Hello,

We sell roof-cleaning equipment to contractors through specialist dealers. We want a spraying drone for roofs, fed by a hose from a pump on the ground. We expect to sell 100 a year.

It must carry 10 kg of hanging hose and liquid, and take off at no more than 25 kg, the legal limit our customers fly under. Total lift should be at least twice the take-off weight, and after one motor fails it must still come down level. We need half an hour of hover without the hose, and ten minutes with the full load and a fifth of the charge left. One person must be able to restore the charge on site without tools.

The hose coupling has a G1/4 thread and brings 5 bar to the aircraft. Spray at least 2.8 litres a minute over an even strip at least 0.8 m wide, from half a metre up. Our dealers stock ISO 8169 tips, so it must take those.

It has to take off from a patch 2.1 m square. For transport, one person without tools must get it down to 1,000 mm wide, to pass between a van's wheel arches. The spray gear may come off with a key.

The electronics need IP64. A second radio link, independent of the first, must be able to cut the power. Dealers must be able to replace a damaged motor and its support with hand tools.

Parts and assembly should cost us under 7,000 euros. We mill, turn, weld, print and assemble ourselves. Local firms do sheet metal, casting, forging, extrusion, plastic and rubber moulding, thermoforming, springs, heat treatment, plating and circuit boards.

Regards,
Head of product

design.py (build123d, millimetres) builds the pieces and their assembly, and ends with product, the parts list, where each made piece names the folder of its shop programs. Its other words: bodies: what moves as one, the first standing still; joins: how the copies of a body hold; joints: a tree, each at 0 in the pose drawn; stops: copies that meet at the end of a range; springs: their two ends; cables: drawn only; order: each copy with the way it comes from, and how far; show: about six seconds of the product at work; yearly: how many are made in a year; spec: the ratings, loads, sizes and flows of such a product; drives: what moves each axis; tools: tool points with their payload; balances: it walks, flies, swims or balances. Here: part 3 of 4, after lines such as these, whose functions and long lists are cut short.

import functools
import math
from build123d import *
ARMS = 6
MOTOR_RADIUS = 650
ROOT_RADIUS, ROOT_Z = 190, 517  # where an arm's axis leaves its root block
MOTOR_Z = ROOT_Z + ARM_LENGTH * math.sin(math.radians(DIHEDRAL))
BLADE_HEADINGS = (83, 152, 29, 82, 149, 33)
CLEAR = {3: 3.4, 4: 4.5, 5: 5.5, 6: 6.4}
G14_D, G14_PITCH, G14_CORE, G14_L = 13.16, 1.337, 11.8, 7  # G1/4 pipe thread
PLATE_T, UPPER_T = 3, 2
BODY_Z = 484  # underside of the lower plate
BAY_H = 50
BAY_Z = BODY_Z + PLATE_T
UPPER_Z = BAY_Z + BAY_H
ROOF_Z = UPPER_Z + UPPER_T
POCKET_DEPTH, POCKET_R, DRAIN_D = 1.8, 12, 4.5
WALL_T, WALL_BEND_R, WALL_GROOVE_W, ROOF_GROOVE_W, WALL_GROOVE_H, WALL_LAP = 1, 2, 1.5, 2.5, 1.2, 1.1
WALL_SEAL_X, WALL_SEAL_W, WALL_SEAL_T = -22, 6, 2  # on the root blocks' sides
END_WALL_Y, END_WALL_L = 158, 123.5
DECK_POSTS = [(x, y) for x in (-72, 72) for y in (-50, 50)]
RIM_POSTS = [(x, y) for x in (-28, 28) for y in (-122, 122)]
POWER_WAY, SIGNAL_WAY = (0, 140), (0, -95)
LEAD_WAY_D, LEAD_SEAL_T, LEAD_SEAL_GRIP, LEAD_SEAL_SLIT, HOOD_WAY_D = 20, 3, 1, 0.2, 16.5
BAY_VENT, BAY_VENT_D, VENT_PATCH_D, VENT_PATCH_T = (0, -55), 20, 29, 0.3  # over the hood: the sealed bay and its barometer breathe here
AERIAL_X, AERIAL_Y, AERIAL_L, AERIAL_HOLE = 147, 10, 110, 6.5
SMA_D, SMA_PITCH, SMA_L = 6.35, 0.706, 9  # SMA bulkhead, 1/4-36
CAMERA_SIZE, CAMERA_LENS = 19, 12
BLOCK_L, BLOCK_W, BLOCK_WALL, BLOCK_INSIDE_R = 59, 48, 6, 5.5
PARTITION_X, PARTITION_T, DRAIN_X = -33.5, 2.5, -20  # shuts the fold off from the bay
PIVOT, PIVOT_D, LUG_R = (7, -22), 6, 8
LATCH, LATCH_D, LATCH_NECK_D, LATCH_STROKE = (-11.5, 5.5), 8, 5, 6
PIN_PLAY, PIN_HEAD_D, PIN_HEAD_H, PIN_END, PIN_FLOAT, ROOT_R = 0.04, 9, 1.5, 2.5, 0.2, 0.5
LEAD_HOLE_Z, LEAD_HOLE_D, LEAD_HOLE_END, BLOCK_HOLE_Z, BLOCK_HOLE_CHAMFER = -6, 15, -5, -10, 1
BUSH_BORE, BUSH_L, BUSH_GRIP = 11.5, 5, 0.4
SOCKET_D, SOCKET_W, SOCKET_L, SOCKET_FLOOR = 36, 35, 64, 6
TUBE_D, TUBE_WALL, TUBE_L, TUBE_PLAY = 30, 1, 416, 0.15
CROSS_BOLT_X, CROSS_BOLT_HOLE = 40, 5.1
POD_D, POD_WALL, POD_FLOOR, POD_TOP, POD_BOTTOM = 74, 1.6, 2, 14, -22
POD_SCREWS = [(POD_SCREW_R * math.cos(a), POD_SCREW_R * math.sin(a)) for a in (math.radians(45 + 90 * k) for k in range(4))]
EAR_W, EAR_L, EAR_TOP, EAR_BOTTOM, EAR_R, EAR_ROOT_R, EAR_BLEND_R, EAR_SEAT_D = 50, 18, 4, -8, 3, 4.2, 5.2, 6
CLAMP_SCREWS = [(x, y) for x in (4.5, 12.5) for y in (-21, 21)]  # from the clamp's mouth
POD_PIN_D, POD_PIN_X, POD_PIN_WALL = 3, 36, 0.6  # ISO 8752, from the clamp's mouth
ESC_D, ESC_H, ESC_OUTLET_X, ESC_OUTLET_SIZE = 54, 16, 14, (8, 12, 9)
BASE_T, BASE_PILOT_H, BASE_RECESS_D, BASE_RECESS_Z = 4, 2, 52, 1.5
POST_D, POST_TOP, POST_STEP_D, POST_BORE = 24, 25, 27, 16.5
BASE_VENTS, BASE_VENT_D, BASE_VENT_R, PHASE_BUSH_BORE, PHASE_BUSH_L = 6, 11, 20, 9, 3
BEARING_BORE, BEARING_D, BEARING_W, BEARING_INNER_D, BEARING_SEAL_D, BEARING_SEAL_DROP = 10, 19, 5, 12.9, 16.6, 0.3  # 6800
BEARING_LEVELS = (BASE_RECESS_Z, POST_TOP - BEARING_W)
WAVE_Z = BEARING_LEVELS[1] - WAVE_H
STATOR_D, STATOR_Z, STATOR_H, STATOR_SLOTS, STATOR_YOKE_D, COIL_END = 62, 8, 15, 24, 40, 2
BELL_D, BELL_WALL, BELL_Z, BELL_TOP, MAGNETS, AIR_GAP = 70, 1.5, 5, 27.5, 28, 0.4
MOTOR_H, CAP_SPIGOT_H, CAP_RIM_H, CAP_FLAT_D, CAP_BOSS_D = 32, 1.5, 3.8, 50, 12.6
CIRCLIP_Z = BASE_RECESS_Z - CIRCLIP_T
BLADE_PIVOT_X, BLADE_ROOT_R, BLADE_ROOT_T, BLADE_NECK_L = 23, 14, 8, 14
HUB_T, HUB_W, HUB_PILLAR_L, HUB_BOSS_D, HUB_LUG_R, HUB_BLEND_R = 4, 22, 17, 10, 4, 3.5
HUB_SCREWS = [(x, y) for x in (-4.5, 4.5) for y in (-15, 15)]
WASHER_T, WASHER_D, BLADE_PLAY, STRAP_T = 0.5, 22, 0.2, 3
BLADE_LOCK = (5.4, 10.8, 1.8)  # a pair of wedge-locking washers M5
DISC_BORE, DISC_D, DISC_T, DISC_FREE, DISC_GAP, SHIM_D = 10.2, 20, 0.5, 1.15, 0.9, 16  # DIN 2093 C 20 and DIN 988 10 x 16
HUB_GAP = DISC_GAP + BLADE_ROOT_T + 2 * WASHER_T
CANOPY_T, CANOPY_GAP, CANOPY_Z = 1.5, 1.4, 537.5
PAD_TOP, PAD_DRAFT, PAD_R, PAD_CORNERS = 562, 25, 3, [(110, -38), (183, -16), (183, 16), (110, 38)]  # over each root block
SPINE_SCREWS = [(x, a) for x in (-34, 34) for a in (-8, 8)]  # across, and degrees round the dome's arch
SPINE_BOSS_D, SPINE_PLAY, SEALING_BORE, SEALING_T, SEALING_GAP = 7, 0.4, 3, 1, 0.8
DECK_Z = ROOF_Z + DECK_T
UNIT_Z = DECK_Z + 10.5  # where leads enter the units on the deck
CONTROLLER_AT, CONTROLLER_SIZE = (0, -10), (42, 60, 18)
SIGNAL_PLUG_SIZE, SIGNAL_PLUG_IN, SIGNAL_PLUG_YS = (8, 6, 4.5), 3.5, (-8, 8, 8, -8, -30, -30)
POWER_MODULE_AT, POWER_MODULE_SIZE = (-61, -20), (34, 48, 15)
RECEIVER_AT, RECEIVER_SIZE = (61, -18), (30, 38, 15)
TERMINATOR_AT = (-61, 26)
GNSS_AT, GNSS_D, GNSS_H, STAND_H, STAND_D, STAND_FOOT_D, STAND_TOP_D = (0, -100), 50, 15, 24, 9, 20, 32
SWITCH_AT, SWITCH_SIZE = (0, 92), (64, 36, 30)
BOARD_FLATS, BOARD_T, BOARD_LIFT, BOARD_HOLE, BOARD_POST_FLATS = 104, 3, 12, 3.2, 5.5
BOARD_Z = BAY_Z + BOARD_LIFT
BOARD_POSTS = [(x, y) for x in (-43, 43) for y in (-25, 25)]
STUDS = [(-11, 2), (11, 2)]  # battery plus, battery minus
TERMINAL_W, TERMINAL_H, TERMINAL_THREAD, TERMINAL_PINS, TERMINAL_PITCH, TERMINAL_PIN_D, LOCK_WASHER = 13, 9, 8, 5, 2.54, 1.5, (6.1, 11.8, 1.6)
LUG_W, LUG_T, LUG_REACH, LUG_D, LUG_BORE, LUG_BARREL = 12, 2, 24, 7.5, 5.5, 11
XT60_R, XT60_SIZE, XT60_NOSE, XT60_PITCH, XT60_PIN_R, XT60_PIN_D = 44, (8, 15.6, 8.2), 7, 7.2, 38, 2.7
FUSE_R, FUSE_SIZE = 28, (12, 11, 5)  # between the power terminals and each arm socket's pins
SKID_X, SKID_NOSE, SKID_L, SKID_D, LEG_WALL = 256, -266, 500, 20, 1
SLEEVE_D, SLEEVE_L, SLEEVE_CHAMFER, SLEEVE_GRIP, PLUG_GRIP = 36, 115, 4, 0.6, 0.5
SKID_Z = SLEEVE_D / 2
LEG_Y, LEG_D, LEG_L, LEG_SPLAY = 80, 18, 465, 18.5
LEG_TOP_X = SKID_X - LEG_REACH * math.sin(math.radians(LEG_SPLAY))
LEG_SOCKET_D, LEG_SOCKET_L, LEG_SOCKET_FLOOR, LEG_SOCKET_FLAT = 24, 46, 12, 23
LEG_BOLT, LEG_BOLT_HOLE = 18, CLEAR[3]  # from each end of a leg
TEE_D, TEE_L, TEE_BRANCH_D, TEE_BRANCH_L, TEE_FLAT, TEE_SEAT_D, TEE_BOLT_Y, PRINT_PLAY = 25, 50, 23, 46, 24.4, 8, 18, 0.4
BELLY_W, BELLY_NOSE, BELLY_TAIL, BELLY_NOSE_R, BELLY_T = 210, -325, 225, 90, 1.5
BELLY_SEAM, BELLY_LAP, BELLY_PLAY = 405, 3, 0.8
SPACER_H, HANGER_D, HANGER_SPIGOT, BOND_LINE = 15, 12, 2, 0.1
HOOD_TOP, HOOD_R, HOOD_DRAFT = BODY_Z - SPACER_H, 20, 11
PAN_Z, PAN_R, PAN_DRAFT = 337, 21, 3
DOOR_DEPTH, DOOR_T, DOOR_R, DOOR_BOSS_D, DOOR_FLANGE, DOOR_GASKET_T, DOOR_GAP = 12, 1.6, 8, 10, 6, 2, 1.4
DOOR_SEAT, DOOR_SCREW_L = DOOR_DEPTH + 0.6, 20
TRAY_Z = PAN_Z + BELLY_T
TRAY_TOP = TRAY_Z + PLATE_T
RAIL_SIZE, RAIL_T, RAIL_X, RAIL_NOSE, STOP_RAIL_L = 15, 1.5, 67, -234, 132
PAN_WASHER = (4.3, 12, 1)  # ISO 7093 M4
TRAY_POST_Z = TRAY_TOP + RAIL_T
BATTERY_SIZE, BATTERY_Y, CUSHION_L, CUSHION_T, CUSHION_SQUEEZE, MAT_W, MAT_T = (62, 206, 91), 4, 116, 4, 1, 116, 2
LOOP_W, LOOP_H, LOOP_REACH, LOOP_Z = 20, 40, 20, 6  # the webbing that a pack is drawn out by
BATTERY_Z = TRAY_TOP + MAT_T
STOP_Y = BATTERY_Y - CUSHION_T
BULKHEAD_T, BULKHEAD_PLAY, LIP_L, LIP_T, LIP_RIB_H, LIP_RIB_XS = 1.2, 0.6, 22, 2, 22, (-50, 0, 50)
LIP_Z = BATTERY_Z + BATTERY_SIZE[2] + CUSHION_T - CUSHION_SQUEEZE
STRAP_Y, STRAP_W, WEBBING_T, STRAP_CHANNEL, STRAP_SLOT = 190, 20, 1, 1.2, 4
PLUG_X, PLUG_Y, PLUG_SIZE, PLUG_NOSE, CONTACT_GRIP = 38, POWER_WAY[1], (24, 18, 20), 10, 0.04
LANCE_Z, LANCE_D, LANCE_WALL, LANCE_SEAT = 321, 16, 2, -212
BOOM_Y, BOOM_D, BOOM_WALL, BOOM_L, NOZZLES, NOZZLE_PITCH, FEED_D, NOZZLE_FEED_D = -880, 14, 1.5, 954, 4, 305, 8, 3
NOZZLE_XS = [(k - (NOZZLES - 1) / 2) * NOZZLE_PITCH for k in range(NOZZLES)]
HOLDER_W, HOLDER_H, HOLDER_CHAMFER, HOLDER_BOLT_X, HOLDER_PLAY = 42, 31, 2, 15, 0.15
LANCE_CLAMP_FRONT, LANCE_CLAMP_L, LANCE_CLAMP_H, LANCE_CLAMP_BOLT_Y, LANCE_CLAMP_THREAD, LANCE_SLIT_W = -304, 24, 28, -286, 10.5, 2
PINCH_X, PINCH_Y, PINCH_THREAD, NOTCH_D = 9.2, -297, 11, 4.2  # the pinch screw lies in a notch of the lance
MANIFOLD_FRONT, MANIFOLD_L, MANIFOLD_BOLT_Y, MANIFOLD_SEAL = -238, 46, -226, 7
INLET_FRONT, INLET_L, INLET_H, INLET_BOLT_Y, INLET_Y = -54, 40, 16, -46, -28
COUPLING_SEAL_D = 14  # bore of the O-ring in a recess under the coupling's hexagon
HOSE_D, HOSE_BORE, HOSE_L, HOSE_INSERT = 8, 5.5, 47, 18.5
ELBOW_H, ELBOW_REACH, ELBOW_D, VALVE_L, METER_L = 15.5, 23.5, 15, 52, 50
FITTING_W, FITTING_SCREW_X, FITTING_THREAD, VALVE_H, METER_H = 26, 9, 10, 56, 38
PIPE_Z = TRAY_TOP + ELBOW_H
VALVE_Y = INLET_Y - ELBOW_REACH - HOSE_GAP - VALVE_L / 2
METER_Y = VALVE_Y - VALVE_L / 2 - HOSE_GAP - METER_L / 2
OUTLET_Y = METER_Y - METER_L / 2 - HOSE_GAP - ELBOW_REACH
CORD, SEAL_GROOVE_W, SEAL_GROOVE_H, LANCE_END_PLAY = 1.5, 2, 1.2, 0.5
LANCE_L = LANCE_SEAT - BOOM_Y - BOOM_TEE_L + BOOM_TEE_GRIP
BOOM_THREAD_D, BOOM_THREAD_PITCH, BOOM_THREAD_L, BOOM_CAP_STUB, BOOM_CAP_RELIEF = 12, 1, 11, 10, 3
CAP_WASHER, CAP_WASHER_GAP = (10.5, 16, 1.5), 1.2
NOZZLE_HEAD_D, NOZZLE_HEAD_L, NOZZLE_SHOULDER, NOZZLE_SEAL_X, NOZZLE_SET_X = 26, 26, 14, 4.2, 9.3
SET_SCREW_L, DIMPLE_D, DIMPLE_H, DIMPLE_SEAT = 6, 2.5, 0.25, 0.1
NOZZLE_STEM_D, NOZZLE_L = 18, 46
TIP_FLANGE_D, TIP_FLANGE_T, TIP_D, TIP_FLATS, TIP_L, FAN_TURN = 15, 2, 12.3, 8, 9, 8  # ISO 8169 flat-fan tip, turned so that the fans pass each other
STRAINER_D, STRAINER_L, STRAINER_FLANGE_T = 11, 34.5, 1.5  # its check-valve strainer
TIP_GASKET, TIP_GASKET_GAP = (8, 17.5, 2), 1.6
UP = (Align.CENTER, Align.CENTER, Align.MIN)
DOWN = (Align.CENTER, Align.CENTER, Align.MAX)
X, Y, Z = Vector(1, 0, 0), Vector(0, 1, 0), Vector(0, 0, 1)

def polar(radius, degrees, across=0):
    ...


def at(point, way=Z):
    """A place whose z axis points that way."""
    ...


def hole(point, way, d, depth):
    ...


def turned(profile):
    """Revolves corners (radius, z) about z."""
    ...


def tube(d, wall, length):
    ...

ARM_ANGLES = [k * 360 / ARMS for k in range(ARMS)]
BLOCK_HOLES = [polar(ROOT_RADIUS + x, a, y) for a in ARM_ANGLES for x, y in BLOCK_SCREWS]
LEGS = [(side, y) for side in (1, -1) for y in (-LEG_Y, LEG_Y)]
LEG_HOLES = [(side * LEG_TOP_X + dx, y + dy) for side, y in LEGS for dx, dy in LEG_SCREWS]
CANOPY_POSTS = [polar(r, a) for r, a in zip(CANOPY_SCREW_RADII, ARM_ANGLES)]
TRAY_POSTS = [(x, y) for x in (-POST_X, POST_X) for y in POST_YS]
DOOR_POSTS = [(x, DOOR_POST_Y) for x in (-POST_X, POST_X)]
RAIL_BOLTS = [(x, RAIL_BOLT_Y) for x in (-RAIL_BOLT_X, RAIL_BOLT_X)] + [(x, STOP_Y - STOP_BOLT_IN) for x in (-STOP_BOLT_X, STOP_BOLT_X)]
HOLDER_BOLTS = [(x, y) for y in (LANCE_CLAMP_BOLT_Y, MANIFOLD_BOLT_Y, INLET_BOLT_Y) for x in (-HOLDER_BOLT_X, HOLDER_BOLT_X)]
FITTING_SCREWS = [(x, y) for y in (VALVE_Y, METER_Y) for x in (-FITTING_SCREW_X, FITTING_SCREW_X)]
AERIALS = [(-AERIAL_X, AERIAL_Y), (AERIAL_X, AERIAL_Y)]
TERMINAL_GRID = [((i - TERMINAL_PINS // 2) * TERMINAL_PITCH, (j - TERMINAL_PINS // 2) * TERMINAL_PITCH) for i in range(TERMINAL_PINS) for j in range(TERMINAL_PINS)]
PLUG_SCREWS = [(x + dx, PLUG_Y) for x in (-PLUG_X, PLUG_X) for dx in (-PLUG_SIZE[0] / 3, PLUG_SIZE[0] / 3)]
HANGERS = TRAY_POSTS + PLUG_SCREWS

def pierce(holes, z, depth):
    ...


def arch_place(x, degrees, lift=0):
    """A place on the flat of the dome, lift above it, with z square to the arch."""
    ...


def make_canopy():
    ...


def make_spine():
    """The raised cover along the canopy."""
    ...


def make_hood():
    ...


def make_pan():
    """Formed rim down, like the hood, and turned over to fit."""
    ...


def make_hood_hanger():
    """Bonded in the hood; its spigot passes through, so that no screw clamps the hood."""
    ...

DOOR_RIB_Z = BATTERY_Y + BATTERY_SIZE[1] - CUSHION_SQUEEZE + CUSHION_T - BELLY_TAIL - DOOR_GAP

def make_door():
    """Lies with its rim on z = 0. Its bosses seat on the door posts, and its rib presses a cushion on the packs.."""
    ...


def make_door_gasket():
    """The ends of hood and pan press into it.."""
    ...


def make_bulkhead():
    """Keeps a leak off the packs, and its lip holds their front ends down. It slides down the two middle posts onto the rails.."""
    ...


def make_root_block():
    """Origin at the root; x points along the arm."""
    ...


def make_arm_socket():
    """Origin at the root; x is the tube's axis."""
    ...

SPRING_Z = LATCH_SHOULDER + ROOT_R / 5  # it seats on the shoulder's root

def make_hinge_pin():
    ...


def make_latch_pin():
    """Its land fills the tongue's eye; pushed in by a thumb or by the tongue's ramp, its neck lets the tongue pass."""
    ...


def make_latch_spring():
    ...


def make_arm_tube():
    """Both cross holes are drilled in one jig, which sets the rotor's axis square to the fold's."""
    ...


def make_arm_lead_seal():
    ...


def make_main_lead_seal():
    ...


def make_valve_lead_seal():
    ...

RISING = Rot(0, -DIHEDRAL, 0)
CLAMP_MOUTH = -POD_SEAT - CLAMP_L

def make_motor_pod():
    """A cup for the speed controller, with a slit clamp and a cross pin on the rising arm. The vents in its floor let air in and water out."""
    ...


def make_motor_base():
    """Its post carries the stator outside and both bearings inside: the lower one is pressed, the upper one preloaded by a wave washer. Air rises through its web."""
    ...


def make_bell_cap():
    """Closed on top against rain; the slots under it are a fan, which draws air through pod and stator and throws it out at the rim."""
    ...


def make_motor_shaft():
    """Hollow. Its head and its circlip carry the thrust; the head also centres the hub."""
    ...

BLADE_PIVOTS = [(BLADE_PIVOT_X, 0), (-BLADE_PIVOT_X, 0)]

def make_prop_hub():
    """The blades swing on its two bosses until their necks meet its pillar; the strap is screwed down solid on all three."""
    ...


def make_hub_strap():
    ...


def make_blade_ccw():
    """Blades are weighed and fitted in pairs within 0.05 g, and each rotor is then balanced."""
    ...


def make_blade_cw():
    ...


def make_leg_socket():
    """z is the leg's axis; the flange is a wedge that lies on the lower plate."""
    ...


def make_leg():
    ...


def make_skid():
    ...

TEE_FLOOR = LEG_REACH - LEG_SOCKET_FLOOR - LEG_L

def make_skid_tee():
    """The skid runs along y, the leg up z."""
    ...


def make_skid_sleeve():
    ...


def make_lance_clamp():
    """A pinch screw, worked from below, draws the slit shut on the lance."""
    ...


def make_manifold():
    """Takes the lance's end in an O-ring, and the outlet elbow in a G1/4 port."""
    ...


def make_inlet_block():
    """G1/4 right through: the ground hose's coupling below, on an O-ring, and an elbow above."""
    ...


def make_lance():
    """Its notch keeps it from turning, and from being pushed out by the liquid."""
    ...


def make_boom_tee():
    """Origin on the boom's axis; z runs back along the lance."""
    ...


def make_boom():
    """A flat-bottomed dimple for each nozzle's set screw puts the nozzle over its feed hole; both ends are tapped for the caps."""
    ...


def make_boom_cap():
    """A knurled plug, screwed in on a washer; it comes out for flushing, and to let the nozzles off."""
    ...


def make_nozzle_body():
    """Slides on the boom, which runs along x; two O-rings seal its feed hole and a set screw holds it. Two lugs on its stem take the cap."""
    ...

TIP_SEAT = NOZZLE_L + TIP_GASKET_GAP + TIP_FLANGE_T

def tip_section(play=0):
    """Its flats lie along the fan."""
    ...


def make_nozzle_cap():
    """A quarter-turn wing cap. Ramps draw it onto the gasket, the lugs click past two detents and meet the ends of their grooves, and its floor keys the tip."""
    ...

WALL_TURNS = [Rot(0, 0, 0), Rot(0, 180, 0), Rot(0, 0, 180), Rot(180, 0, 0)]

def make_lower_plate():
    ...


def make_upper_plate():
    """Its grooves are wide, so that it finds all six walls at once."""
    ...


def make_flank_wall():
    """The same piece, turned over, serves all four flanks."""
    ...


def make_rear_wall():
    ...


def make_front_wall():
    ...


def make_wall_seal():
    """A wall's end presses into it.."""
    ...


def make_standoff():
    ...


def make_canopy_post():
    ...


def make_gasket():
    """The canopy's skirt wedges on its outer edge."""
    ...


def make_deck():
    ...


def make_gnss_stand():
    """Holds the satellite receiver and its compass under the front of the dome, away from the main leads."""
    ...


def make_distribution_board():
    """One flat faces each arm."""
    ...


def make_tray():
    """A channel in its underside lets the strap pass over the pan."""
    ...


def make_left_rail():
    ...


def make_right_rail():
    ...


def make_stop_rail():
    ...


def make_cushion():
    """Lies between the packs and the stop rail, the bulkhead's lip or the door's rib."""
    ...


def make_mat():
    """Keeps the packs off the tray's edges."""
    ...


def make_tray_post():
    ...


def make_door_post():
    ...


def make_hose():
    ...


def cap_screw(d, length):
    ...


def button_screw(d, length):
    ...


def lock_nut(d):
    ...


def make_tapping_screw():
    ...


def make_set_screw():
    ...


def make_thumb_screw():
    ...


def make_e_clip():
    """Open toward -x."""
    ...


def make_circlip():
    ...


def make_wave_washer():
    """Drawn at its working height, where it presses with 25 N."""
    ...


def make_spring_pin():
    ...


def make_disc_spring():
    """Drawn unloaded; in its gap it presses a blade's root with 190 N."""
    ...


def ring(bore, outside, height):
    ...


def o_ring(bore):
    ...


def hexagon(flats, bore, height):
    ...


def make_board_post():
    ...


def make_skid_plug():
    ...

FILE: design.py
# ---------------------------------------------------------------- bought: motor parts, electrics, liquid


def make_outer_ring():
    """With the bearing's two seals, which lie below its faces."""
    with BuildPart() as outer:
        add(ring(BEARING_INNER_D + 0.2, BEARING_D, BEARING_W))
        for z, way in ((0, Z), (BEARING_W, -Z)):
            hole((0, 0, z), way, BEARING_SEAL_D, BEARING_SEAL_DROP)
    return outer.part


def make_stator():
    with BuildPart() as stator:
        with BuildSketch():
            Circle(STATOR_D / 2)
            Circle(STATOR_D / 2 - 1.4, mode=Mode.SUBTRACT)
            with PolarLocations(STATOR_D / 2, STATOR_SLOTS, 180 / STATOR_SLOTS):
                Rectangle(4, 1.6, mode=Mode.SUBTRACT)
            with PolarLocations(STATOR_YOKE_D / 2 - 1, STATOR_SLOTS):
                Rectangle((STATOR_D - STATOR_YOKE_D) / 2, 2.4, align=(Align.MIN, Align.CENTER))
            Circle(STATOR_YOKE_D / 2)
            Circle(POST_D / 2, mode=Mode.SUBTRACT)
        extrude(amount=STATOR_H)
        with Locations((0, 0, STATOR_H / 2)), PolarLocations((STATOR_D + STATOR_YOKE_D) / 4 - 0.6, STATOR_SLOTS):
            Box((STATOR_D - STATOR_YOKE_D) / 2 - 2.4, 4.8, STATOR_H + 2 * COIL_END)  # the coils
    return stator.part


def make_magnet_ring():
    with BuildPart() as rotor:
        with BuildSketch(Plane.XY.offset(STATOR_Z - BELL_Z)):
            Circle(BELL_D / 2 - BELL_WALL / 2)
            Circle(STATOR_D / 2 + AIR_GAP, mode=Mode.SUBTRACT)
            with PolarLocations(STATOR_D / 2, MAGNETS):
                Rectangle(BELL_D - STATOR_D, 1.4, mode=Mode.SUBTRACT)
        extrude(amount=STATOR_H)
        tube(BELL_D, BELL_WALL, BELL_TOP - BELL_Z)
    return rotor.part


def puck(d, height):
    with BuildPart() as part:
        Cylinder(d / 2, height, align=UP)
        fillet(part.edges().group_by(Axis.Z)[-1], 2)
    return part.part


def module(size):
    """A cased electronics unit, standing on z = 0."""
    with BuildPart() as part:
        with BuildSketch():
            RectangleRounded(size[0], size[1], 3)
        extrude(amount=size[2])
        chamfer(part.edges().group_by(Axis.Z)[-1], 1)
    return part.part


def make_speed_controller():
    """Its three phase leads leave the step on its top, and its supply and signal leads its side."""
    with BuildPart() as controller:
        add(puck(ESC_D, ESC_H))
        with Locations((ESC_OUTLET_X, 0, ESC_H)):
            Box(*ESC_OUTLET_SIZE, align=(Align.MIN, Align.CENTER, Align.MIN))
    return controller.part


def make_signal_plug(less=0):
    """Keyed; its lead leaves along +x."""
    with BuildPart() as plug:
        with BuildSketch(Plane.YZ) as face:
            Rectangle(SIGNAL_PLUG_SIZE[1] - less, SIGNAL_PLUG_SIZE[2] - less)
            chamfer(face.vertices().group_by(Axis.Y)[-1], 1)
        extrude(amount=SIGNAL_PLUG_SIZE[0])
    return plug.part


def signal_socket(k):
    """Where arm k's plug goes into the flight controller, seen from that unit."""
    side = math.copysign(1, polar(1, ARM_ANGLES[k])[0])
    return Pos(side * (CONTROLLER_SIZE[0] / 2 - SIGNAL_PLUG_IN), SIGNAL_PLUG_YS[k] - CONTROLLER_AT[1], UNIT_Z - DECK_Z) * Rot(0, 0, 90 - 90 * side)


def make_flight_controller():
    socket = make_signal_plug(CONTACT_GRIP)
    with BuildPart() as controller:
        add(module(CONTROLLER_SIZE))
        with Locations(*(signal_socket(k) for k in range(ARMS))):
            add(socket, mode=Mode.SUBTRACT)
    return controller.part


def make_power_terminal():
    """A tinned brass block on a grid of pins, with a blind thread."""
    with BuildPart() as terminal:
        Box(TERMINAL_W, TERMINAL_W, TERMINAL_H, align=UP)
        with Locations(*TERMINAL_GRID):
            Box(0.7 * TERMINAL_PIN_D, 0.7 * TERMINAL_PIN_D, BOARD_T + 0.5, align=DOWN)
        hole((0, 0, TERMINAL_H), -Z, 6, TERMINAL_THREAD)
    return terminal.part


def make_camera():
    """Looks along +z; its front lies on z = 0."""
    with BuildPart() as camera:
        Box(CAMERA_SIZE, CAMERA_SIZE, CAMERA_SIZE, align=DOWN)
        turned([(0, 0), (CAMERA_LENS / 2, 0), (CAMERA_LENS / 2, 10), (CAMERA_LENS / 2 - 1, 10), (CAMERA_LENS / 2 - 2, 9), (0, 9.6)])
    return camera.part


def make_aerial():
    with BuildPart() as aerial:
        turned([(0, -AERIAL_L), (1.5, -AERIAL_L), (2, 1 - AERIAL_L), (3.5, -24), (5, -20), (5, 0), (SMA_D / 2, 0), (SMA_D / 2, SMA_L), (0, SMA_L)])
    return aerial.part


def socket_of(size, nose):
    """A keyed two-pole socket: its body lies behind x = 0, its nose ahead."""
    with BuildPart() as part:
        Box(*size, align=(Align.MAX, Align.CENTER, Align.MIN))
        extrude(socket_nose(size), nose)
    return part.part


def socket_nose(size, less=0):
    with BuildSketch(Plane.YZ) as nose:
        with Locations((0, size[2] / 2)):
            Rectangle(size[1] - 2 - less, size[2] - 2 - less)
        chamfer(nose.vertices().group_by(Axis.X)[0], 2)  # the key
    return nose.sketch


def plug_of(size, nose):
    with BuildPart() as part:
        Box(nose + size[0], size[1], size[2], align=(Align.MIN, Align.CENTER, Align.MIN))
        extrude(socket_nose(size, CONTACT_GRIP), nose, mode=Mode.SUBTRACT)
    return part.part


PLUG_BODY = (PLUG_SIZE[1], PLUG_SIZE[0], PLUG_SIZE[2])
PLUG_HOLES = [(-PLUG_SIZE[1] / 2, y) for y in (-PLUG_SIZE[0] / 3, PLUG_SIZE[0] / 3)]


def make_battery_socket():
    with BuildPart() as part:
        add(socket_of(PLUG_BODY, PLUG_NOSE))
        pierce([(3, PLUG_HOLES)], PLUG_SIZE[2] - 8, 8)
    return part.part


def make_ring_lug():
    """The lead leaves along +x, in a heat-shrink sleeve."""
    with BuildPart() as lug:
        with BuildSketch():
            Circle(LUG_W / 2)
            Rectangle(LUG_W / 2 + 0.1, LUG_W, align=(Align.MIN, Align.CENTER))
            Circle(CLEAR[6] / 2, mode=Mode.SUBTRACT)
        extrude(amount=LUG_T)
        for x, width, height, corner in ((LUG_W / 2, LUG_W, LUG_T, 0.2 * LUG_T), (LUG_REACH - LUG_BARREL, LUG_D, LUG_D, LUG_D / 2 - 0.02)):
            with BuildSketch(Plane.YZ.offset(x)):
                RectangleRounded(width, height, corner, align=(Align.CENTER, Align.MIN))
        loft()
        with Locations(at((LUG_REACH, 0, LUG_D / 2), -X)):
            Cylinder(LUG_D / 2, LUG_BARREL, align=UP)
            Cylinder(LUG_BORE / 2, LUG_BARREL, align=UP, mode=Mode.SUBTRACT)
    return lug.part


def make_battery():
    with BuildPart() as battery:
        Box(*BATTERY_SIZE, align=(Align.CENTER, Align.MIN, Align.MIN))
        fillet(battery.edges(), 3)
        with BuildSketch(Plane.YZ):
            with Locations((BATTERY_SIZE[1] + LOOP_REACH, LOOP_Z + LOOP_H / 2)):
                for less, mode in ((0, Mode.ADD), (WEBBING_T, Mode.SUBTRACT)):
                    with Locations((-less, 0)):
                        RectangleRounded(2 * (LOOP_REACH - less), LOOP_H - 2 * less, LOOP_REACH / 2 - less, align=(Align.MAX, Align.CENTER), mode=mode)
        extrude(amount=LOOP_W / 2, both=True)
    return battery.part


def make_battery_strap():
    low, high = STRAP_CHANNEL, PLATE_T + MAT_T + BATTERY_SIZE[2]
    with BuildPart() as strap:
        with BuildSketch(Plane.XZ) as loop:
            with Locations((0, (low + high) / 2)):
                Rectangle(2 * (BATTERY_SIZE[0] + WEBBING_T), high - low + 2 * WEBBING_T)
                fillet(loop.vertices().group_by(Axis.Y)[-1], 3)
                Rectangle(2 * BATTERY_SIZE[0], high - low, mode=Mode.SUBTRACT)
        extrude(amount=STRAP_W / 2, both=True)
    return strap.part


def push_in_port(point, way):
    hole(point, way, HOSE_D, HOSE_INSERT)


def make_elbow():
    """The hose leaves along +x."""
    with BuildPart() as elbow:
        add(hexagon(16, HOSE_BORE, 5.5))
        Cylinder(G14_D / 2, G14_L, align=DOWN)
        Cylinder(ELBOW_D / 2 - 0.5, ELBOW_H + ELBOW_D / 2 + 0.5, align=UP)
        with Locations(at((0, 0, ELBOW_H), X)):
            Cylinder(ELBOW_D / 2 - 1, ELBOW_REACH, align=UP)
        hole((0, 0, -G14_L), Z, HOSE_BORE + 0.5, G14_L + ELBOW_H + HOSE_BORE / 2 + 0.5)
        hole((0, 0, ELBOW_H), X, HOSE_BORE, ELBOW_REACH)
        push_in_port((ELBOW_REACH, 0, ELBOW_H), -X)
    return elbow.part


def inline_unit(length, height):
    """A unit on the tray with a push-in port at each end, along y, and its coil or its wheel's case on top."""
    axis = PIPE_Z - TRAY_TOP
    with BuildPart() as unit:
        add(module((FITTING_W, length - 20, 2 * axis)))
        with Locations((0, 0, axis)):
            add(puck(FITTING_W - 4, height - axis))
        with Locations(at((0, 0, axis), Y)):
            Cylinder(ELBOW_D / 2, length)
        hole((0, -length / 2, axis), Y, HOSE_BORE, length)
        for side in (-1, 1):
            push_in_port((0, side * length / 2, axis), -side * Y)
        pierce([(3, [(-FITTING_SCREW_X, 0), (FITTING_SCREW_X, 0)])], 0, FITTING_THREAD)
    return unit.part


def make_vent_patch():
    """Passes air and keeps out spray and dust; its rim is self-adhesive."""
    with BuildPart() as patch:
        Cylinder(VENT_PATCH_D / 2, VENT_PATCH_T, align=UP)
    return patch.part


def make_hose_coupling():
    with BuildPart() as coupling:
        turned([(3.5, G14_L), (G14_D / 2, G14_L), (G14_D / 2, 0), (8, 0), (8, -16), (11.5, -17), (11.5, -38), (10, -39), (10, -42), (6, -42), (6, -20), (3.5, -18)])
        with Locations((0, 0, -8)):
            add(hexagon(19, 8, 8))
    return coupling.part


def make_strainer():
    """A mesh basket with a ball that stops the drip."""
    r = STRAINER_D / 2
    with BuildPart() as strainer:
        turned([(2.5, -STRAINER_FLANGE_T), (TIP_FLANGE_D / 2, -STRAINER_FLANGE_T), (TIP_FLANGE_D / 2, 0), (r, 0), (r, STRAINER_L), (2.5, STRAINER_L)])
    return strainer.part


def make_spray_tip():
    with BuildPart() as tip:
        Cylinder(TIP_FLANGE_D / 2, TIP_FLANGE_T, align=DOWN)
        extrude(tip_section(), -TIP_L)
        chamfer(tip.edges().group_by(Axis.Z)[0], 1)
        with BuildSketch(Plane.XZ):
            Polygon((0, 0), (2.5, 0), (2.5, 5 - TIP_L), (0.6, 3 - TIP_L), (0.6, -TIP_L), (0, -TIP_L), align=None)
        revolve(axis=Axis.Z, mode=Mode.SUBTRACT)
        with Locations((0, 0, -TIP_L)):
            Box(TIP_D, 1.6, 3, mode=Mode.SUBTRACT)  # the slot that spreads the fan
    return tip.part


# ---------------------------------------------------------------- places

FLIP = Rot(180, 0, 0)
ALONG_X, ALONG_Y = Rot(0, 90, 0), Rot(-90, 0, 0)
ARM_PLACES = [Rot(0, 0, a) for a in ARM_ANGLES]
ROOTS = [arm * Pos(ROOT_RADIUS, 0, ROOT_Z) for arm in ARM_PLACES]
TUBES = [root * RISING for root in ROOTS]
PODS = [arm * Pos(MOTOR_RADIUS, 0, MOTOR_Z) for arm in ARM_PLACES]
MOTORS = [pod * Pos(0, 0, POD_TOP) for pod in PODS]
ROTORS = [motor * Rot(0, 0, heading - a) for motor, heading, a in zip(MOTORS, BLADE_HEADINGS, ARM_ANGLES)]
HUBS = [rotor * Pos(0, 0, MOTOR_H) for rotor in ROTORS]
BLADES = [hub * Rot(0, 0, turn) * Pos(BLADE_PIVOT_X, 0, HUB_T + (HUB_GAP + DISC_GAP) / 2) for hub in HUBS for turn in (0, 180)]
HINGES = [root * Pos(PIVOT[0], -BLOCK_W / 2, PIVOT[1]) * ALONG_Y for root in ROOTS]
LATCHES = [root * Pos(LATCH[0], -BLOCK_W / 2, LATCH[1]) * ALONG_Y for root in ROOTS]
LEG_TOPS = [Pos(side * LEG_TOP_X, y, BODY_Z) * Rot(0, 0, 90 - 90 * side) * Rot(0, -LEG_SPLAY, 0) for side, y in LEGS]
TEES = [Pos(side * SKID_X, y, SKID_Z) * Rot(0, -side * LEG_SPLAY, 0) for side, y in LEGS]
SKIDS = [Pos(side * SKID_X, SKID_NOSE, SKID_Z) * Rot(0, -side * LEG_SPLAY, 0) * ALONG_Y for side in (1, -1)]
NOZZLE_PLACES = [Pos(x, BOOM_Y, LANCE_Z) * Rot(0, 0, 180 if x > 0 else 0) for x in NOZZLE_XS]  # set screws toward the lance
DOOR = Location(Plane((0, BELLY_TAIL + DOOR_GAP, BELLY_SEAM), x_dir=-X, z_dir=Y))

ACROSS_TUBES = [t * Pos(CROSS_BOLT_X, 0, 0) * ALONG_Y for t in TUBES]

LEG_BOLTS = [top * Pos(0, 0, -LEG_SOCKET_FLOOR - LEG_BOLT) * Rot(0, 0, 90 - 90 * side) * at((0, 0, 0), Y * y) for top, (side, y) in zip(LEG_TOPS, LEGS)]
TEE_BOLTS = [tee * at((0, 0, TEE_FLOOR + LEG_BOLT), Y * y) for tee, (side, y) in zip(TEES, LEGS)] + [tee * at((0, TEE_BOLT_Y, 0), X * side) for tee, (side, y) in zip(TEES, LEGS)]
XT60S = [arm * Pos(XT60_R + XT60_SIZE[0], 0, BOARD_Z + BOARD_T) for arm in ARM_PLACES]
BATTERY_PLUGS = [Pos(x, PLUG_Y + PLUG_SIZE[1] / 2, HOOD_TOP - HANGER_SPIGOT - PLUG_SIZE[2]) * Rot(0, 0, 90) for x in (-PLUG_X, PLUG_X)]
HOSE_ENDS = [INLET_Y - ELBOW_REACH, VALVE_Y - VALVE_L / 2, METER_Y - METER_L / 2]
WALL_Z = BAY_Z + BAY_H / 2
WALL_SEALS = [root * Pos(WALL_SEAL_X, side * BLOCK_W / 2, WALL_Z - ROOT_Z) * Rot(-90 * side, 0, 0) for root in ROOTS for side in (-1, 1)]
CUSHIONS = [Pos(0, STOP_Y, TRAY_TOP + RAIL_SIZE / 2) * ALONG_Y, Pos(0, STOP_Y + LIP_L - RAIL_SIZE / 2, LIP_Z) * FLIP, DOOR * Pos(0, 0, DOOR_RIB_Z) * FLIP]
BOOM_ENDS = [at((side * (BOOM_L / 2 + CAP_WASHER_GAP), BOOM_Y, LANCE_Z), -side * X) for side in (-1, 1)]
LUG_Z = BOARD_Z + BOARD_T + TERMINAL_H


def level(places, z, turn=Rot()):
    return [Pos(x, y, z) * turn for x, y in places]


if __name__ == "__main__":
    block, socket, hinge_pin, latch_pin, latch_spring, e_clip, arm_tube = make_root_block(), make_arm_socket(), make_hinge_pin(), make_latch_pin(), make_latch_spring(), make_e_clip(), make_arm_tube()
    pod, esc, base, stator, magnet_ring, bell_cap, shaft, circlip = make_motor_pod(), make_speed_controller(), make_motor_base(), make_stator(), make_magnet_ring(), make_bell_cap(), make_motor_shaft(), make_circlip()
    outer_ring, inner_ring, wave_washer, spring_pin = make_outer_ring(), ring(BEARING_BORE, BEARING_INNER_D, BEARING_W), make_wave_washer(), make_spring_pin()
    hub, strap, blade_ccw, blade_cw, washer = make_prop_hub(), make_hub_strap(), make_blade_ccw(), make_blade_cw(), ring(HUB_BOSS_D, WASHER_D, WASHER_T)
    disc_spring, shim = make_disc_spring(), ring(HUB_BOSS_D, SHIM_D, WASHER_T)
    blade_lock, arm_fuse = ring(*BLADE_LOCK), module(FUSE_SIZE)
    flank_wall, standoff, canopy_post, board_post, tapping_screw = make_flank_wall(), make_standoff(), make_canopy_post(), make_board_post(), make_tapping_screw()
    xt60_socket, xt60_plug, ring_lug, aerial, aerial_nut = socket_of(XT60_SIZE, XT60_NOSE), plug_of(XT60_SIZE, XT60_NOSE), make_ring_lug(), make_aerial(), hexagon(8, SMA_D, 2)
    leg_socket, leg, tee, skid, sleeve, skid_plug = make_leg_socket(), make_leg(), make_skid_tee(), make_skid(), make_skid_sleeve(), make_skid_plug()
    tray_post, door_post, pan_washer, thumb_screw = make_tray_post(), make_door_post(), ring(*PAN_WASHER), make_thumb_screw()
    battery, battery_socket, battery_plug = make_battery(), make_battery_socket(), plug_of(PLUG_BODY, PLUG_NOSE)
    elbow, hose, boom_cap, nozzle_body, nozzle_cap = make_elbow(), make_hose(), make_boom_cap(), make_nozzle_body(), make_nozzle_cap()
    lead_bush, phase_bush = ring(BUSH_BORE, LEAD_HOLE_D + BUSH_GRIP, BUSH_L), ring(PHASE_BUSH_BORE, BASE_VENT_D + BUSH_GRIP, PHASE_BUSH_L)
    arm_lead_seal, main_lead_seal, valve_lead_seal, wall_seal, sealing_washer = make_arm_lead_seal(), make_main_lead_seal(), make_valve_lead_seal(), make_wall_seal(), ring(SEALING_BORE, SPINE_BOSS_D, SEALING_T)
    terminal, lock_washer, signal_plug, hanger, cushion = make_power_terminal(), ring(*LOCK_WASHER), make_signal_plug(), make_hood_hanger(), make_cushion()
    nozzle_seal, strainer, spray_tip, set_screw, tip_gasket, cap_washer = o_ring(BOOM_D), make_strainer(), make_spray_tip(), make_set_screw(), ring(*TIP_GASKET), ring(*CAP_WASHER)

    assembly = Compound(children=[
        Pos(0, 0, BODY_Z) * make_lower_plate(),  # Lower plate-1
        Pos(0, 0, ROOF_Z) * Rot(0, 180, 0) * make_upper_plate(),  # Upper plate-1
        *[root * block for root in ROOTS],  # Root block
        *[p * standoff for p in level(DECK_POSTS + RIM_POSTS, BAY_Z)],  # Standoff
        *[p * cap_screw(3, 10) for p in level(BLOCK_HOLES + DECK_POSTS + RIM_POSTS, BODY_Z, FLIP)],  # Lower plate screw
        *[p * cap_screw(3, 8) for p in level(BLOCK_HOLES + RIM_POSTS, ROOF_Z)],  # Upper plate screw
        *[p * wall_seal for p in WALL_SEALS],  # Wall seal
        *[Pos(0, 0, WALL_Z) * turn * flank_wall for turn in WALL_TURNS],  # Flank wall
        Pos(0, WALL_T / 2 - END_WALL_Y, WALL_Z) * Rot(90, 0, 0) * make_front_wall(),  # Front wall-1
        Pos(0, WALL_T / 2 + END_WALL_Y, WALL_Z) * Rot(90, 0, 0) * make_rear_wall(),  # Rear wall-1
        Pos(0, WALL_T / 2 - END_WALL_Y, WALL_Z) * Rot(90, 0, 0) * make_camera(),  # Camera-1
        *[p * aerial for p in level(AERIALS, BODY_Z)],  # Aerial
        *[p * aerial_nut for p in level(AERIALS, BAY_Z)],  # Aerial nut
        *[Pos(*POWER_WAY, z) * main_lead_seal for z in (BODY_Z, HOOD_TOP)],  # Main lead seal
        *[Pos(*SIGNAL_WAY, z) * valve_lead_seal for z in (BODY_Z, HOOD_TOP)],  # Valve lead seal
        Pos(*BAY_VENT, BAY_Z - POCKET_DEPTH) * make_vent_patch(),  # Vent patch-1
        *[root * Pos(PARTITION_X - LEAD_SEAL_T, 0, BLOCK_HOLE_Z) * ALONG_X * arm_lead_seal for root in ROOTS],  # Arm lead seal
        *[p * board_post for p in level(BOARD_POSTS, BAY_Z)],  # Board post
        *[p * cap_screw(3, 8) for p in level(BOARD_POSTS, BODY_Z, FLIP)],  # Board post screw
        Pos(0, 0, BOARD_Z) * make_distribution_board(),  # Distribution board-1
        *[p * button_screw(3, 8) for p in level(BOARD_POSTS, BOARD_Z + BOARD_T)],  # Board screw
        *[p * xt60_socket for p in XT60S],  # Arm power socket
        *[p * xt60_plug for p in XT60S],  # Arm power plug
        *[arm * Pos(FUSE_R, 0, BOARD_Z + BOARD_T) * arm_fuse for arm in ARM_PLACES],  # Arm fuse
        *[p * terminal for p in level(STUDS, BOARD_Z + BOARD_T)],  # Power terminal
        *[p * ring_lug for p in level(STUDS, LUG_Z, Rot(0, 0, 90))],  # Ring lug
        *[p * lock_washer for p in level(STUDS, LUG_Z + LUG_T)],  # Terminal washer
        *[p * cap_screw(6, 10) for p in level(STUDS, LUG_Z + LUG_T + LOCK_WASHER[2])],  # Terminal screw
        Pos(*SWITCH_AT, BAY_Z) * module(SWITCH_SIZE),  # Main switch-1
        Pos(0, 0, ROOF_Z) * make_deck(),  # Deck-1
        *[p * cap_screw(3, 12) for p in level(DECK_POSTS, DECK_Z)],  # Deck screw
        Pos(*CONTROLLER_AT, DECK_Z) * make_flight_controller(),  # Flight controller-1
        *[Pos(*CONTROLLER_AT, DECK_Z) * signal_socket(k) * signal_plug for k in range(ARMS)],  # Signal plug
        Pos(*POWER_MODULE_AT, DECK_Z) * module(POWER_MODULE_SIZE),  # Power module-1
        Pos(*RECEIVER_AT, DECK_Z) * module(RECEIVER_SIZE),  # Radio receiver-1
        Pos(*TERMINATOR_AT, DECK_Z) * module(RECEIVER_SIZE),  # Termination receiver-1
        Pos(*GNSS_AT, ROOF_Z) * make_gnss_stand(),  # GNSS stand-1
        Pos(*GNSS_AT, UPPER_Z) * FLIP * tapping_screw,  # Stand screw-1
        Pos(*GNSS_AT, ROOF_Z + STAND_H) * puck(GNSS_D, GNSS_H),  # GNSS receiver-1
        Pos(0, 0, ROOF_Z) * make_gasket(),  # Canopy gasket-1
        *[p * canopy_post for p in level(CANOPY_POSTS, ROOF_Z)],  # Canopy post
        *[p * button_screw(3, 8) for p in level(CANOPY_POSTS, UPPER_Z, FLIP)],  # Canopy post screw
        Pos() * make_canopy(),  # Canopy-1
        *[p * sealing_washer for p in level(CANOPY_POSTS, PAD_TOP) + [arch_place(x, a) for x, a in SPINE_SCREWS]],  # Sealing washer
        *[p * cap_screw(3, 8) for p in level(CANOPY_POSTS, PAD_TOP + SEALING_GAP)],  # Canopy screw
        Pos() * make_spine(),  # Spine-1
        *[arch_place(x, a, -CANOPY_T) * FLIP * tapping_screw for x, a in SPINE_SCREWS],  # Spine screw
        *[t * socket for t in TUBES],  # Arm socket
        *[p * hinge_pin for p in HINGES],  # Hinge pin
        *[p * Pos(0, 0, BLOCK_W + PIN_FLOAT + 0.05) * e_clip for p in HINGES],  # Hinge clip
        *[p * latch_pin for p in LATCHES],  # Latch pin
        *[p * Pos(0, 0, SPRING_Z) * latch_spring for p in LATCHES],  # Latch spring
        *[p * Pos(0, 0, BLOCK_W + 0.05) * e_clip for p in LATCHES],  # Latch clip
        *[t * Pos(SOCKET_FLOOR, 0, 0) * ALONG_X * arm_tube for t in TUBES],  # Arm tube
        *[p * Pos(0, 0, -SOCKET_W / 2) * FLIP * cap_screw(5, 45) for p in ACROSS_TUBES],  # Cross bolt
        *[p * Pos(0, 0, SOCKET_W / 2) * lock_nut(5) for p in ACROSS_TUBES],  # Cross nut
        *[p * pod for p in PODS],  # Motor pod
        *[t * Pos(x, 0, LEAD_HOLE_Z) * ALONG_X * lead_bush for t in TUBES for x in (SOCKET_FLOOR - BUSH_L, SOCKET_FLOOR + TUBE_L)],  # Lead bush
        *[p * RISING * Pos(CLAMP_MOUTH + x, y, EAR_TOP) * cap_screw(3, 12) for p in PODS for x, y in CLAMP_SCREWS],  # Clamp screw
        *[p * RISING * Pos(CLAMP_MOUTH + POD_PIN_X, 0, 0) * ALONG_Y * spring_pin for p in PODS],  # Pod pin
        *[p * Pos(0, 0, POD_BOTTOM + POD_FLOOR) * esc for p in PODS],  # Speed controller
        *[p * s * cap_screw(3, 40) for p in PODS for s in level(POD_SCREWS, POD_BOTTOM, FLIP)],  # Motor screw
        *[m * base for m in MOTORS],  # Motor base
        *[m * Pos(-BASE_VENT_R, 0, BASE_T - PHASE_BUSH_L) * phase_bush for m in MOTORS],  # Phase bush
        *[m * Pos(0, 0, WAVE_Z) * wave_washer for m in MOTORS],  # Wave washer
        *[m * Pos(0, 0, STATOR_Z) * stator for m in MOTORS],  # Stator
        *[m * Pos(0, 0, z) * outer_ring for m in MOTORS for z in BEARING_LEVELS],  # Bearing outer ring
        *[m * Pos(0, 0, z) * inner_ring for m in MOTORS for z in BEARING_LEVELS],  # Bearing inner ring
        *[r * Pos(0, 0, BELL_Z) * magnet_ring for r in ROTORS],  # Magnet ring
        *[r * bell_cap for r in ROTORS],  # Bell cap
        *[r * shaft for r in ROTORS],  # Motor shaft
        *[r * Pos(0, 0, CIRCLIP_Z) * circlip for r in ROTORS],  # Shaft circlip
        *[h * hub for h in HUBS],  # Prop hub
        *[h * s * cap_screw(3, 10) for h in HUBS for s in level(HUB_SCREWS, HUB_T)],  # Hub screw
        *[h * Pos(0, 0, HUB_T + HUB_GAP) * strap for h in HUBS],  # Hub strap
        *[h * s * blade_lock for h in HUBS for s in level(BLADE_PIVOTS, HUB_T + HUB_GAP + STRAP_T)],  # Blade lock
        *[h * s * cap_screw(5, 16) for h in HUBS for s in level(BLADE_PIVOTS, HUB_T + HUB_GAP + STRAP_T + BLADE_LOCK[2])],  # Blade screw
        *[h * s * disc_spring for h in HUBS for s in level(BLADE_PIVOTS, HUB_T)],  # Blade spring
        *[b * Pos(0, 0, -BLADE_ROOT_T / 2 - WASHER_T) * shim for b in BLADES],  # Blade shim
        *[b * Pos(0, 0, BLADE_ROOT_T / 2) * washer for b in BLADES],  # Blade washer
        *[b * blade_ccw for k, b in enumerate(BLADES) if k % 4 < 2],  # Blade CCW
        *[b * blade_cw for k, b in enumerate(BLADES) if k % 4 >= 2],  # Blade CW
        *[top * leg_socket for top in LEG_TOPS],  # Leg socket
        *[p * cap_screw(3, 10) for p in level(LEG_HOLES, BAY_Z)],  # Leg socket screw
        *[t * Pos(0, 0, TEE_FLOOR) * leg for t in TEES],  # Leg
        *[p * Pos(0, 0, LEG_SOCKET_FLAT / 2) * cap_screw(3, 30) for p in LEG_BOLTS],  # Leg bolt
        *[p * Pos(0, 0, -LEG_SOCKET_FLAT / 2) * FLIP * lock_nut(3) for p in LEG_BOLTS],  # Leg nut
        *[t * tee for t in TEES],  # Skid tee
        *[p * Pos(0, 0, TEE_FLAT / 2) * cap_screw(3, 30) for p in TEE_BOLTS],  # Tee bolt
        *[p * Pos(0, 0, -TEE_FLAT / 2) * FLIP * lock_nut(3) for p in TEE_BOLTS],  # Tee nut
        *[s * skid for s in SKIDS],  # Skid
        *[s * Pos(0, 0, z) * sleeve for s in SKIDS for z in (0, SKID_L - SLEEVE_L)],  # Skid sleeve
        *[s * end * skid_plug for s in SKIDS for end in (Pos(), Pos(0, 0, SKID_L) * FLIP)],  # Skid plug
        Pos(0, 0, BELLY_SEAM) * make_hood(),  # Hood-1
        Pos(0, 0, BELLY_SEAM + BELLY_LAP) * Rot(0, 180, 0) * make_pan(),  # Pan-1
        DOOR * make_door(),  # Door-1
        DOOR * Pos(0, 0, -DOOR_GASKET_T) * make_door_gasket(),  # Door gasket-1
        *[DOOR * Pos(x, 0, DOOR_SEAT) * thumb_screw for x, _ in DOOR_POSTS],  # Door screw
        Pos(0, 0, TRAY_Z) * make_tray(),  # Tray-1
        Location(Plane((-RAIL_X, RAIL_NOSE, TRAY_TOP), x_dir=-X, z_dir=Y)) * make_left_rail(),  # Left rail-1
        Location(Plane((RAIL_X, BELLY_TAIL, TRAY_TOP), x_dir=X, z_dir=-Y)) * make_right_rail(),  # Right rail-1
        Location(Plane((STOP_RAIL_L / 2, STOP_Y, TRAY_TOP), x_dir=-Y, z_dir=-X)) * make_stop_rail(),  # Stop rail-1
        Pos() * make_bulkhead(),  # Bulkhead-1
        *[p * cushion for p in CUSHIONS],  # Battery cushion
        Pos(0, BATTERY_Y + BATTERY_SIZE[1] / 2, TRAY_TOP) * make_mat(),  # Battery mat-1
        *[p * pan_washer for p in level(RAIL_BOLTS, PAN_Z, FLIP)],  # Pan washer
        *[p * button_screw(4, 16) for p in level(RAIL_BOLTS, PAN_Z - PAN_WASHER[2], FLIP)],  # Rail bolt
        *[p * lock_nut(4) for p in level(RAIL_BOLTS, TRAY_POST_Z)],  # Rail nut
        *[p * tray_post for p in level(TRAY_POSTS, TRAY_POST_Z)],  # Tray post
        *[p * door_post for p in level(DOOR_POSTS, TRAY_POST_Z)],  # Door post
        *[p * button_screw(4, 16) for p in level(TRAY_POSTS, TRAY_Z, FLIP)],  # Post screw
        *[p * button_screw(4, 16) for p in level(DOOR_POSTS, PAN_Z, FLIP)],  # Pan screw
        *[p * button_screw(4, 12) for p in level(DOOR_POSTS, HOOD_TOP)],  # Hood screw
        *[p * hanger for p in level(HANGERS, HOOD_TOP)],  # Hood hanger
        *[p * cap_screw(4, 30) for p in level(TRAY_POSTS, BAY_Z)],  # Belly screw
        *[Pos(side * BATTERY_SIZE[0] / 2, BATTERY_Y, BATTERY_Z) * battery for side in (-1, 1)],  # Battery
        Pos(0, STRAP_Y, TRAY_Z) * make_battery_strap(),  # Battery strap-1
        *[p * battery_socket for p in BATTERY_PLUGS],  # Battery socket
        *[p * battery_plug for p in BATTERY_PLUGS],  # Battery plug
        *[p * cap_screw(3, 25) for p in level(PLUG_SCREWS, BAY_Z)],  # Battery socket screw
        Pos(0, INLET_FRONT, PAN_Z) * make_inlet_block(),  # Inlet block-1
        *[p * cap_screw(4, 30) for p in level(HOLDER_BOLTS[4:], PAN_Z - INLET_H, FLIP)],  # Inlet bolt
        Pos(0, INLET_Y, PAN_Z - INLET_H + SEAL_GROOVE_H / 2) * o_ring(COUPLING_SEAL_D),  # Coupling seal-1
        Pos(0, INLET_Y, PAN_Z - INLET_H) * make_hose_coupling(),  # Hose coupling-1
        Pos(0, LANCE_CLAMP_FRONT, PAN_Z) * make_lance_clamp(),  # Lance clamp-1
        Pos(0, MANIFOLD_FRONT, PAN_Z) * make_manifold(),  # Manifold-1
        *[p * cap_screw(4, 12) for p in level(HOLDER_BOLTS[:2], TRAY_TOP)],  # Lance clamp bolt
        Pos(PINCH_X, PINCH_Y, PAN_Z - LANCE_CLAMP_H) * FLIP * cap_screw(4, 25),  # Pinch screw-1
        *[p * cap_screw(4, 45) for p in level(HOLDER_BOLTS[2:4], PAN_Z - HOLDER_H, FLIP)],  # Manifold bolt
        *[p * lock_nut(4) for p in level(HOLDER_BOLTS[2:], TRAY_TOP)],  # Holder nut
        *[Pos(0, y, TRAY_TOP) * Rot(0, 0, turn) * elbow for y, turn in ((INLET_Y, -90), (OUTLET_Y, 90))],  # Elbow
        *[at((0, y + HOSE_INSERT, PIPE_Z), -Y) * hose for y in HOSE_ENDS],  # Hose
        Pos(0, VALVE_Y, TRAY_TOP) * inline_unit(VALVE_L, VALVE_H),  # Spray valve-1
        Pos(0, METER_Y, TRAY_TOP) * inline_unit(METER_L, METER_H),  # Flow meter-1
        *[p * button_screw(3, 12) for p in level(FITTING_SCREWS, PAN_Z, FLIP)],  # Fitting screw
        Pos(0, MANIFOLD_FRONT + MANIFOLD_SEAL, LANCE_Z) * ALONG_Y * o_ring(LANCE_D),  # Lance seal-1
        Pos(0, LANCE_SEAT - LANCE_L, LANCE_Z) * ALONG_Y * make_lance(),  # Lance-1
        Pos(0, BOOM_Y, LANCE_Z) * ALONG_Y * make_boom_tee(),  # Boom tee-1
        Pos(-BOOM_L / 2, BOOM_Y, LANCE_Z) * ALONG_X * make_boom(),  # Boom-1
        *[p * boom_cap for p in BOOM_ENDS],  # Boom cap
        *[p * cap_washer for p in BOOM_ENDS],  # Boom cap washer
        *[p * nozzle_body for p in NOZZLE_PLACES],  # Nozzle body
        *[p * Pos(x, 0, 0) * ALONG_X * nozzle_seal for p in NOZZLE_PLACES for x in (-NOZZLE_SEAL_X, NOZZLE_SEAL_X)],  # Nozzle seal
        *[p * Pos(NOZZLE_SET_X, 0, BOOM_D / 2 - DIMPLE_SEAT + SET_SCREW_L) * set_screw for p in NOZZLE_PLACES],  # Nozzle set screw
        *[p * Pos(0, 0, STRAINER_FLANGE_T - NOZZLE_L) * strainer for p in NOZZLE_PLACES],  # Strainer
        *[p * Pos(0, 0, TIP_FLANGE_T - TIP_SEAT) * tip_gasket for p in NOZZLE_PLACES],  # Tip gasket
        *[p * Pos(0, 0, TIP_FLANGE_T - TIP_SEAT) * Rot(0, 0, FAN_TURN) * spray_tip for p in NOZZLE_PLACES],  # Spray tip
        *[p * nozzle_cap for p in NOZZLE_PLACES],  # Nozzle cap
    ])


# ---------------------------------------------------------------- product

ALUMINIUM, STRONG_ALLOY, SHEET_ALLOY, PIN_STEEL = "aluminium 6061-T6", "aluminium 7075-T6", "aluminium 5052-H32", "stainless steel 420"
BLACK_METAL, BLACK_PLASTIC = "black anodised", "black plastic"


def thread(male, d, pitch, start, end):
    return {"male": male, "d": d, "pitch": pitch, "from": list(start), "to": list(end)}


def made(name, material, finish, **more):
    return {name: {"folder": name.lower().replace(" ", "_"), "material": material, "finish": finish, **more}}


def bought(name, what, material, finish, grams, **more):
    return {name: {"bought": what, "material": material, "finish": finish, "grams": grams, **more}}


def standard(what, *names, finish="blackened stainless steel"):
    return {name: {"bought": what, "finish": finish} for name in names}


PIECES = {
    **made("Lower plate", ALUMINIUM, BLACK_METAL), **made("Upper plate", ALUMINIUM, BLACK_METAL), **made("Deck", "phenolic laminate", "#242628 plastic"), **made("Tray", STRONG_ALLOY, BLACK_METAL),
    **made("Root block", ALUMINIUM, BLACK_METAL), **made("Arm socket", STRONG_ALLOY, BLACK_METAL), **made("Arm tube", ALUMINIUM, BLACK_METAL),
    **made("Standoff", ALUMINIUM, "red anodised"), **made("Canopy post", ALUMINIUM, "red anodised"),
    **made("Flank wall", SHEET_ALLOY, BLACK_METAL), **made("Front wall", SHEET_ALLOY, BLACK_METAL), **made("Rear wall", SHEET_ALLOY, BLACK_METAL),
    **made("Distribution board", "FR4", "green plastic"), **made("GNSS stand", "PA12", BLACK_PLASTIC), **made("Canopy gasket", "foam", "black rubber"),
    **made("Canopy", "ASA", "#0872d8 plastic"), **made("Spine", "PA12", "white paint"),
    **made("Hinge pin", PIN_STEEL, "blackened stainless steel"), **made("Latch pin", PIN_STEEL, "blackened stainless steel"), **made("Latch spring", "stainless steel 304", "stainless steel"),
    **made("Motor pod", ALUMINIUM, BLACK_METAL), **made("Motor base", ALUMINIUM, "aluminium"), **made("Bell cap", ALUMINIUM, "dark grey anodised"), **made("Motor shaft", PIN_STEEL, "stainless steel"),
    **made("Prop hub", ALUMINIUM, "aluminium"), **made("Hub strap", ALUMINIUM, "aluminium"), **made("Blade CCW", "PA6-GF30", "#3c4148 plastic"), **made("Blade CW", "PA6-GF30", "#3c4148 plastic"),
    **made("Leg socket", ALUMINIUM, BLACK_METAL), **made("Leg", ALUMINIUM, BLACK_METAL), **made("Skid", ALUMINIUM, BLACK_METAL), **made("Skid tee", "PA12", BLACK_PLASTIC), **made("Skid sleeve", "foam", "black rubber"),
    **made("Hood", "ASA", "#08080a plastic"), **made("Pan", "ASA", "#08080a plastic"), **made("Door", "PA12", BLACK_PLASTIC), **made("Door gasket", "foam", "black rubber"),
    **made("Bulkhead", "PA12", BLACK_PLASTIC), **made("Hood hanger", ALUMINIUM, BLACK_METAL), **made("Wall seal", "foam", "black rubber"),
    **made("Arm lead seal", "rubber EPDM", "black rubber"), **made("Main lead seal", "rubber EPDM", "black rubber"), **made("Valve lead seal", "rubber EPDM", "black rubber"),
    **made("Left rail", "aluminium 6063-T6", "aluminium"), **made("Right rail", "aluminium 6063-T6", "aluminium"), **made("Stop rail", "aluminium 6063-T6", "aluminium"),
    **made("Battery cushion", "foam", "black rubber"), **made("Battery mat", "foam", "black rubber"), **made("Tray post", ALUMINIUM, "aluminium"), **made("Door post", ALUMINIUM, "aluminium"), **made("Hose", "TPU", "blue plastic", tube=HOSE_D),

    **made("Inlet block", "acetal (POM)", BLACK_PLASTIC), **made("Manifold", "acetal (POM)", BLACK_PLASTIC), **made("Lance clamp", ALUMINIUM, BLACK_METAL),
    **made("Lance", ALUMINIUM, BLACK_METAL), **made("Boom tee", ALUMINIUM, "#3c384a anodised"), **made("Nozzle body", "acetal (POM)", BLACK_PLASTIC), **made("Nozzle cap", "PA12", BLACK_PLASTIC),
    **made("Boom", ALUMINIUM, BLACK_METAL, threads=[thread(False, BOOM_THREAD_D, BOOM_THREAD_PITCH, (0, 0, z), (0, 0, z + way * BOOM_THREAD_L)) for z, way in ((0, 1), (BOOM_L, -1))]),
    **made("Boom cap", ALUMINIUM, BLACK_METAL, threads=[thread(True, BOOM_THREAD_D, BOOM_THREAD_PITCH, (0, 0, BOOM_CAP_RELIEF), (0, 0, BOOM_CAP_STUB))]),
    # Screws in tapped metal are set with thread locker, which is not drawn
    **standard("ISO4762 M3x8", "Board post screw", "Canopy screw", "Upper plate screw"), **standard("ISO4762 M3x10", "Lower plate screw", "Leg socket screw", "Hub screw"),
    **standard("ISO4762 M3x12", "Deck screw", "Clamp screw"), **standard("ISO4762 M3x25", "Battery socket screw"), **standard("ISO4762 M3x30", "Leg bolt", "Tee bolt"), **standard("ISO4762 M3x40", "Motor screw"),
    **standard("ISO4762 M4x12", "Lance clamp bolt", finish="stainless steel"), **standard("ISO4762 M4x25", "Pinch screw"), **standard("ISO4762 M4x30", "Belly screw", "Inlet bolt"), **standard("ISO4762 M4x45", "Manifold bolt"),
    **standard("ISO4762 M5x16", "Blade screw", finish="stainless steel"), **standard("ISO4762 M5x45", "Cross bolt"), **standard("ISO4762 M6x10", "Terminal screw", finish="stainless steel"),
    **standard("ISO7380 M3x8", "Board screw", "Canopy post screw"), **standard("ISO7380 M3x12", "Fitting screw", finish="stainless steel"),
    **standard("ISO7380 M4x12", "Hood screw"), **standard("ISO7380 M4x16", "Rail bolt", "Post screw", "Pan screw"), **standard("ISO4026 M3x6", "Nozzle set screw", finish="stainless steel"),
    **standard("ISO10511 M3", "Leg nut", "Tee nut"), **standard("ISO10511 M4", "Rail nut", "Holder nut", finish="stainless steel"), **standard("ISO7040 M5", "Cross nut"),
    **standard("TAPPING 2.9x9.5", "Stand screw", "Spine screw", finish="stainless steel"), **standard("DIN6799 4", "Hinge clip", "Latch clip"),
    **standard("BEARING 6800", "Bearing outer ring", "Bearing inner ring", finish="stainless steel"),  # with rubber seals on both sides
    **standard("ORING 14x1.5", "Nozzle seal", "Coupling seal", finish="black rubber"), **standard("ORING 16x1.5", "Lance seal", finish="black rubber"),
    **bought("Shaft circlip", "shaft circlip DIN 471 10 x 1, groove 9.6 x 1.1", "stainless spring steel 301", "stainless steel", 0.43, flexible=True),
    **bought("Wave washer", "wave spring washer for bearing 626, 18.6 x 15.3 x 0.25, 25 N", "stainless spring steel 301", "stainless steel", 0.17, flexible=True),
    **bought("Pod pin", "slotted spring pin ISO 8752 3 x 35, heavy duty, 6.32 kN", "stainless spring steel 301", "stainless steel", 1.16, flexible=True),
    **bought("Blade spring", "disc spring DIN 2093 C, 20 x 10.2 x 0.5, 254 N", "stainless spring steel 301", "stainless steel", 0.91, flexible=True),
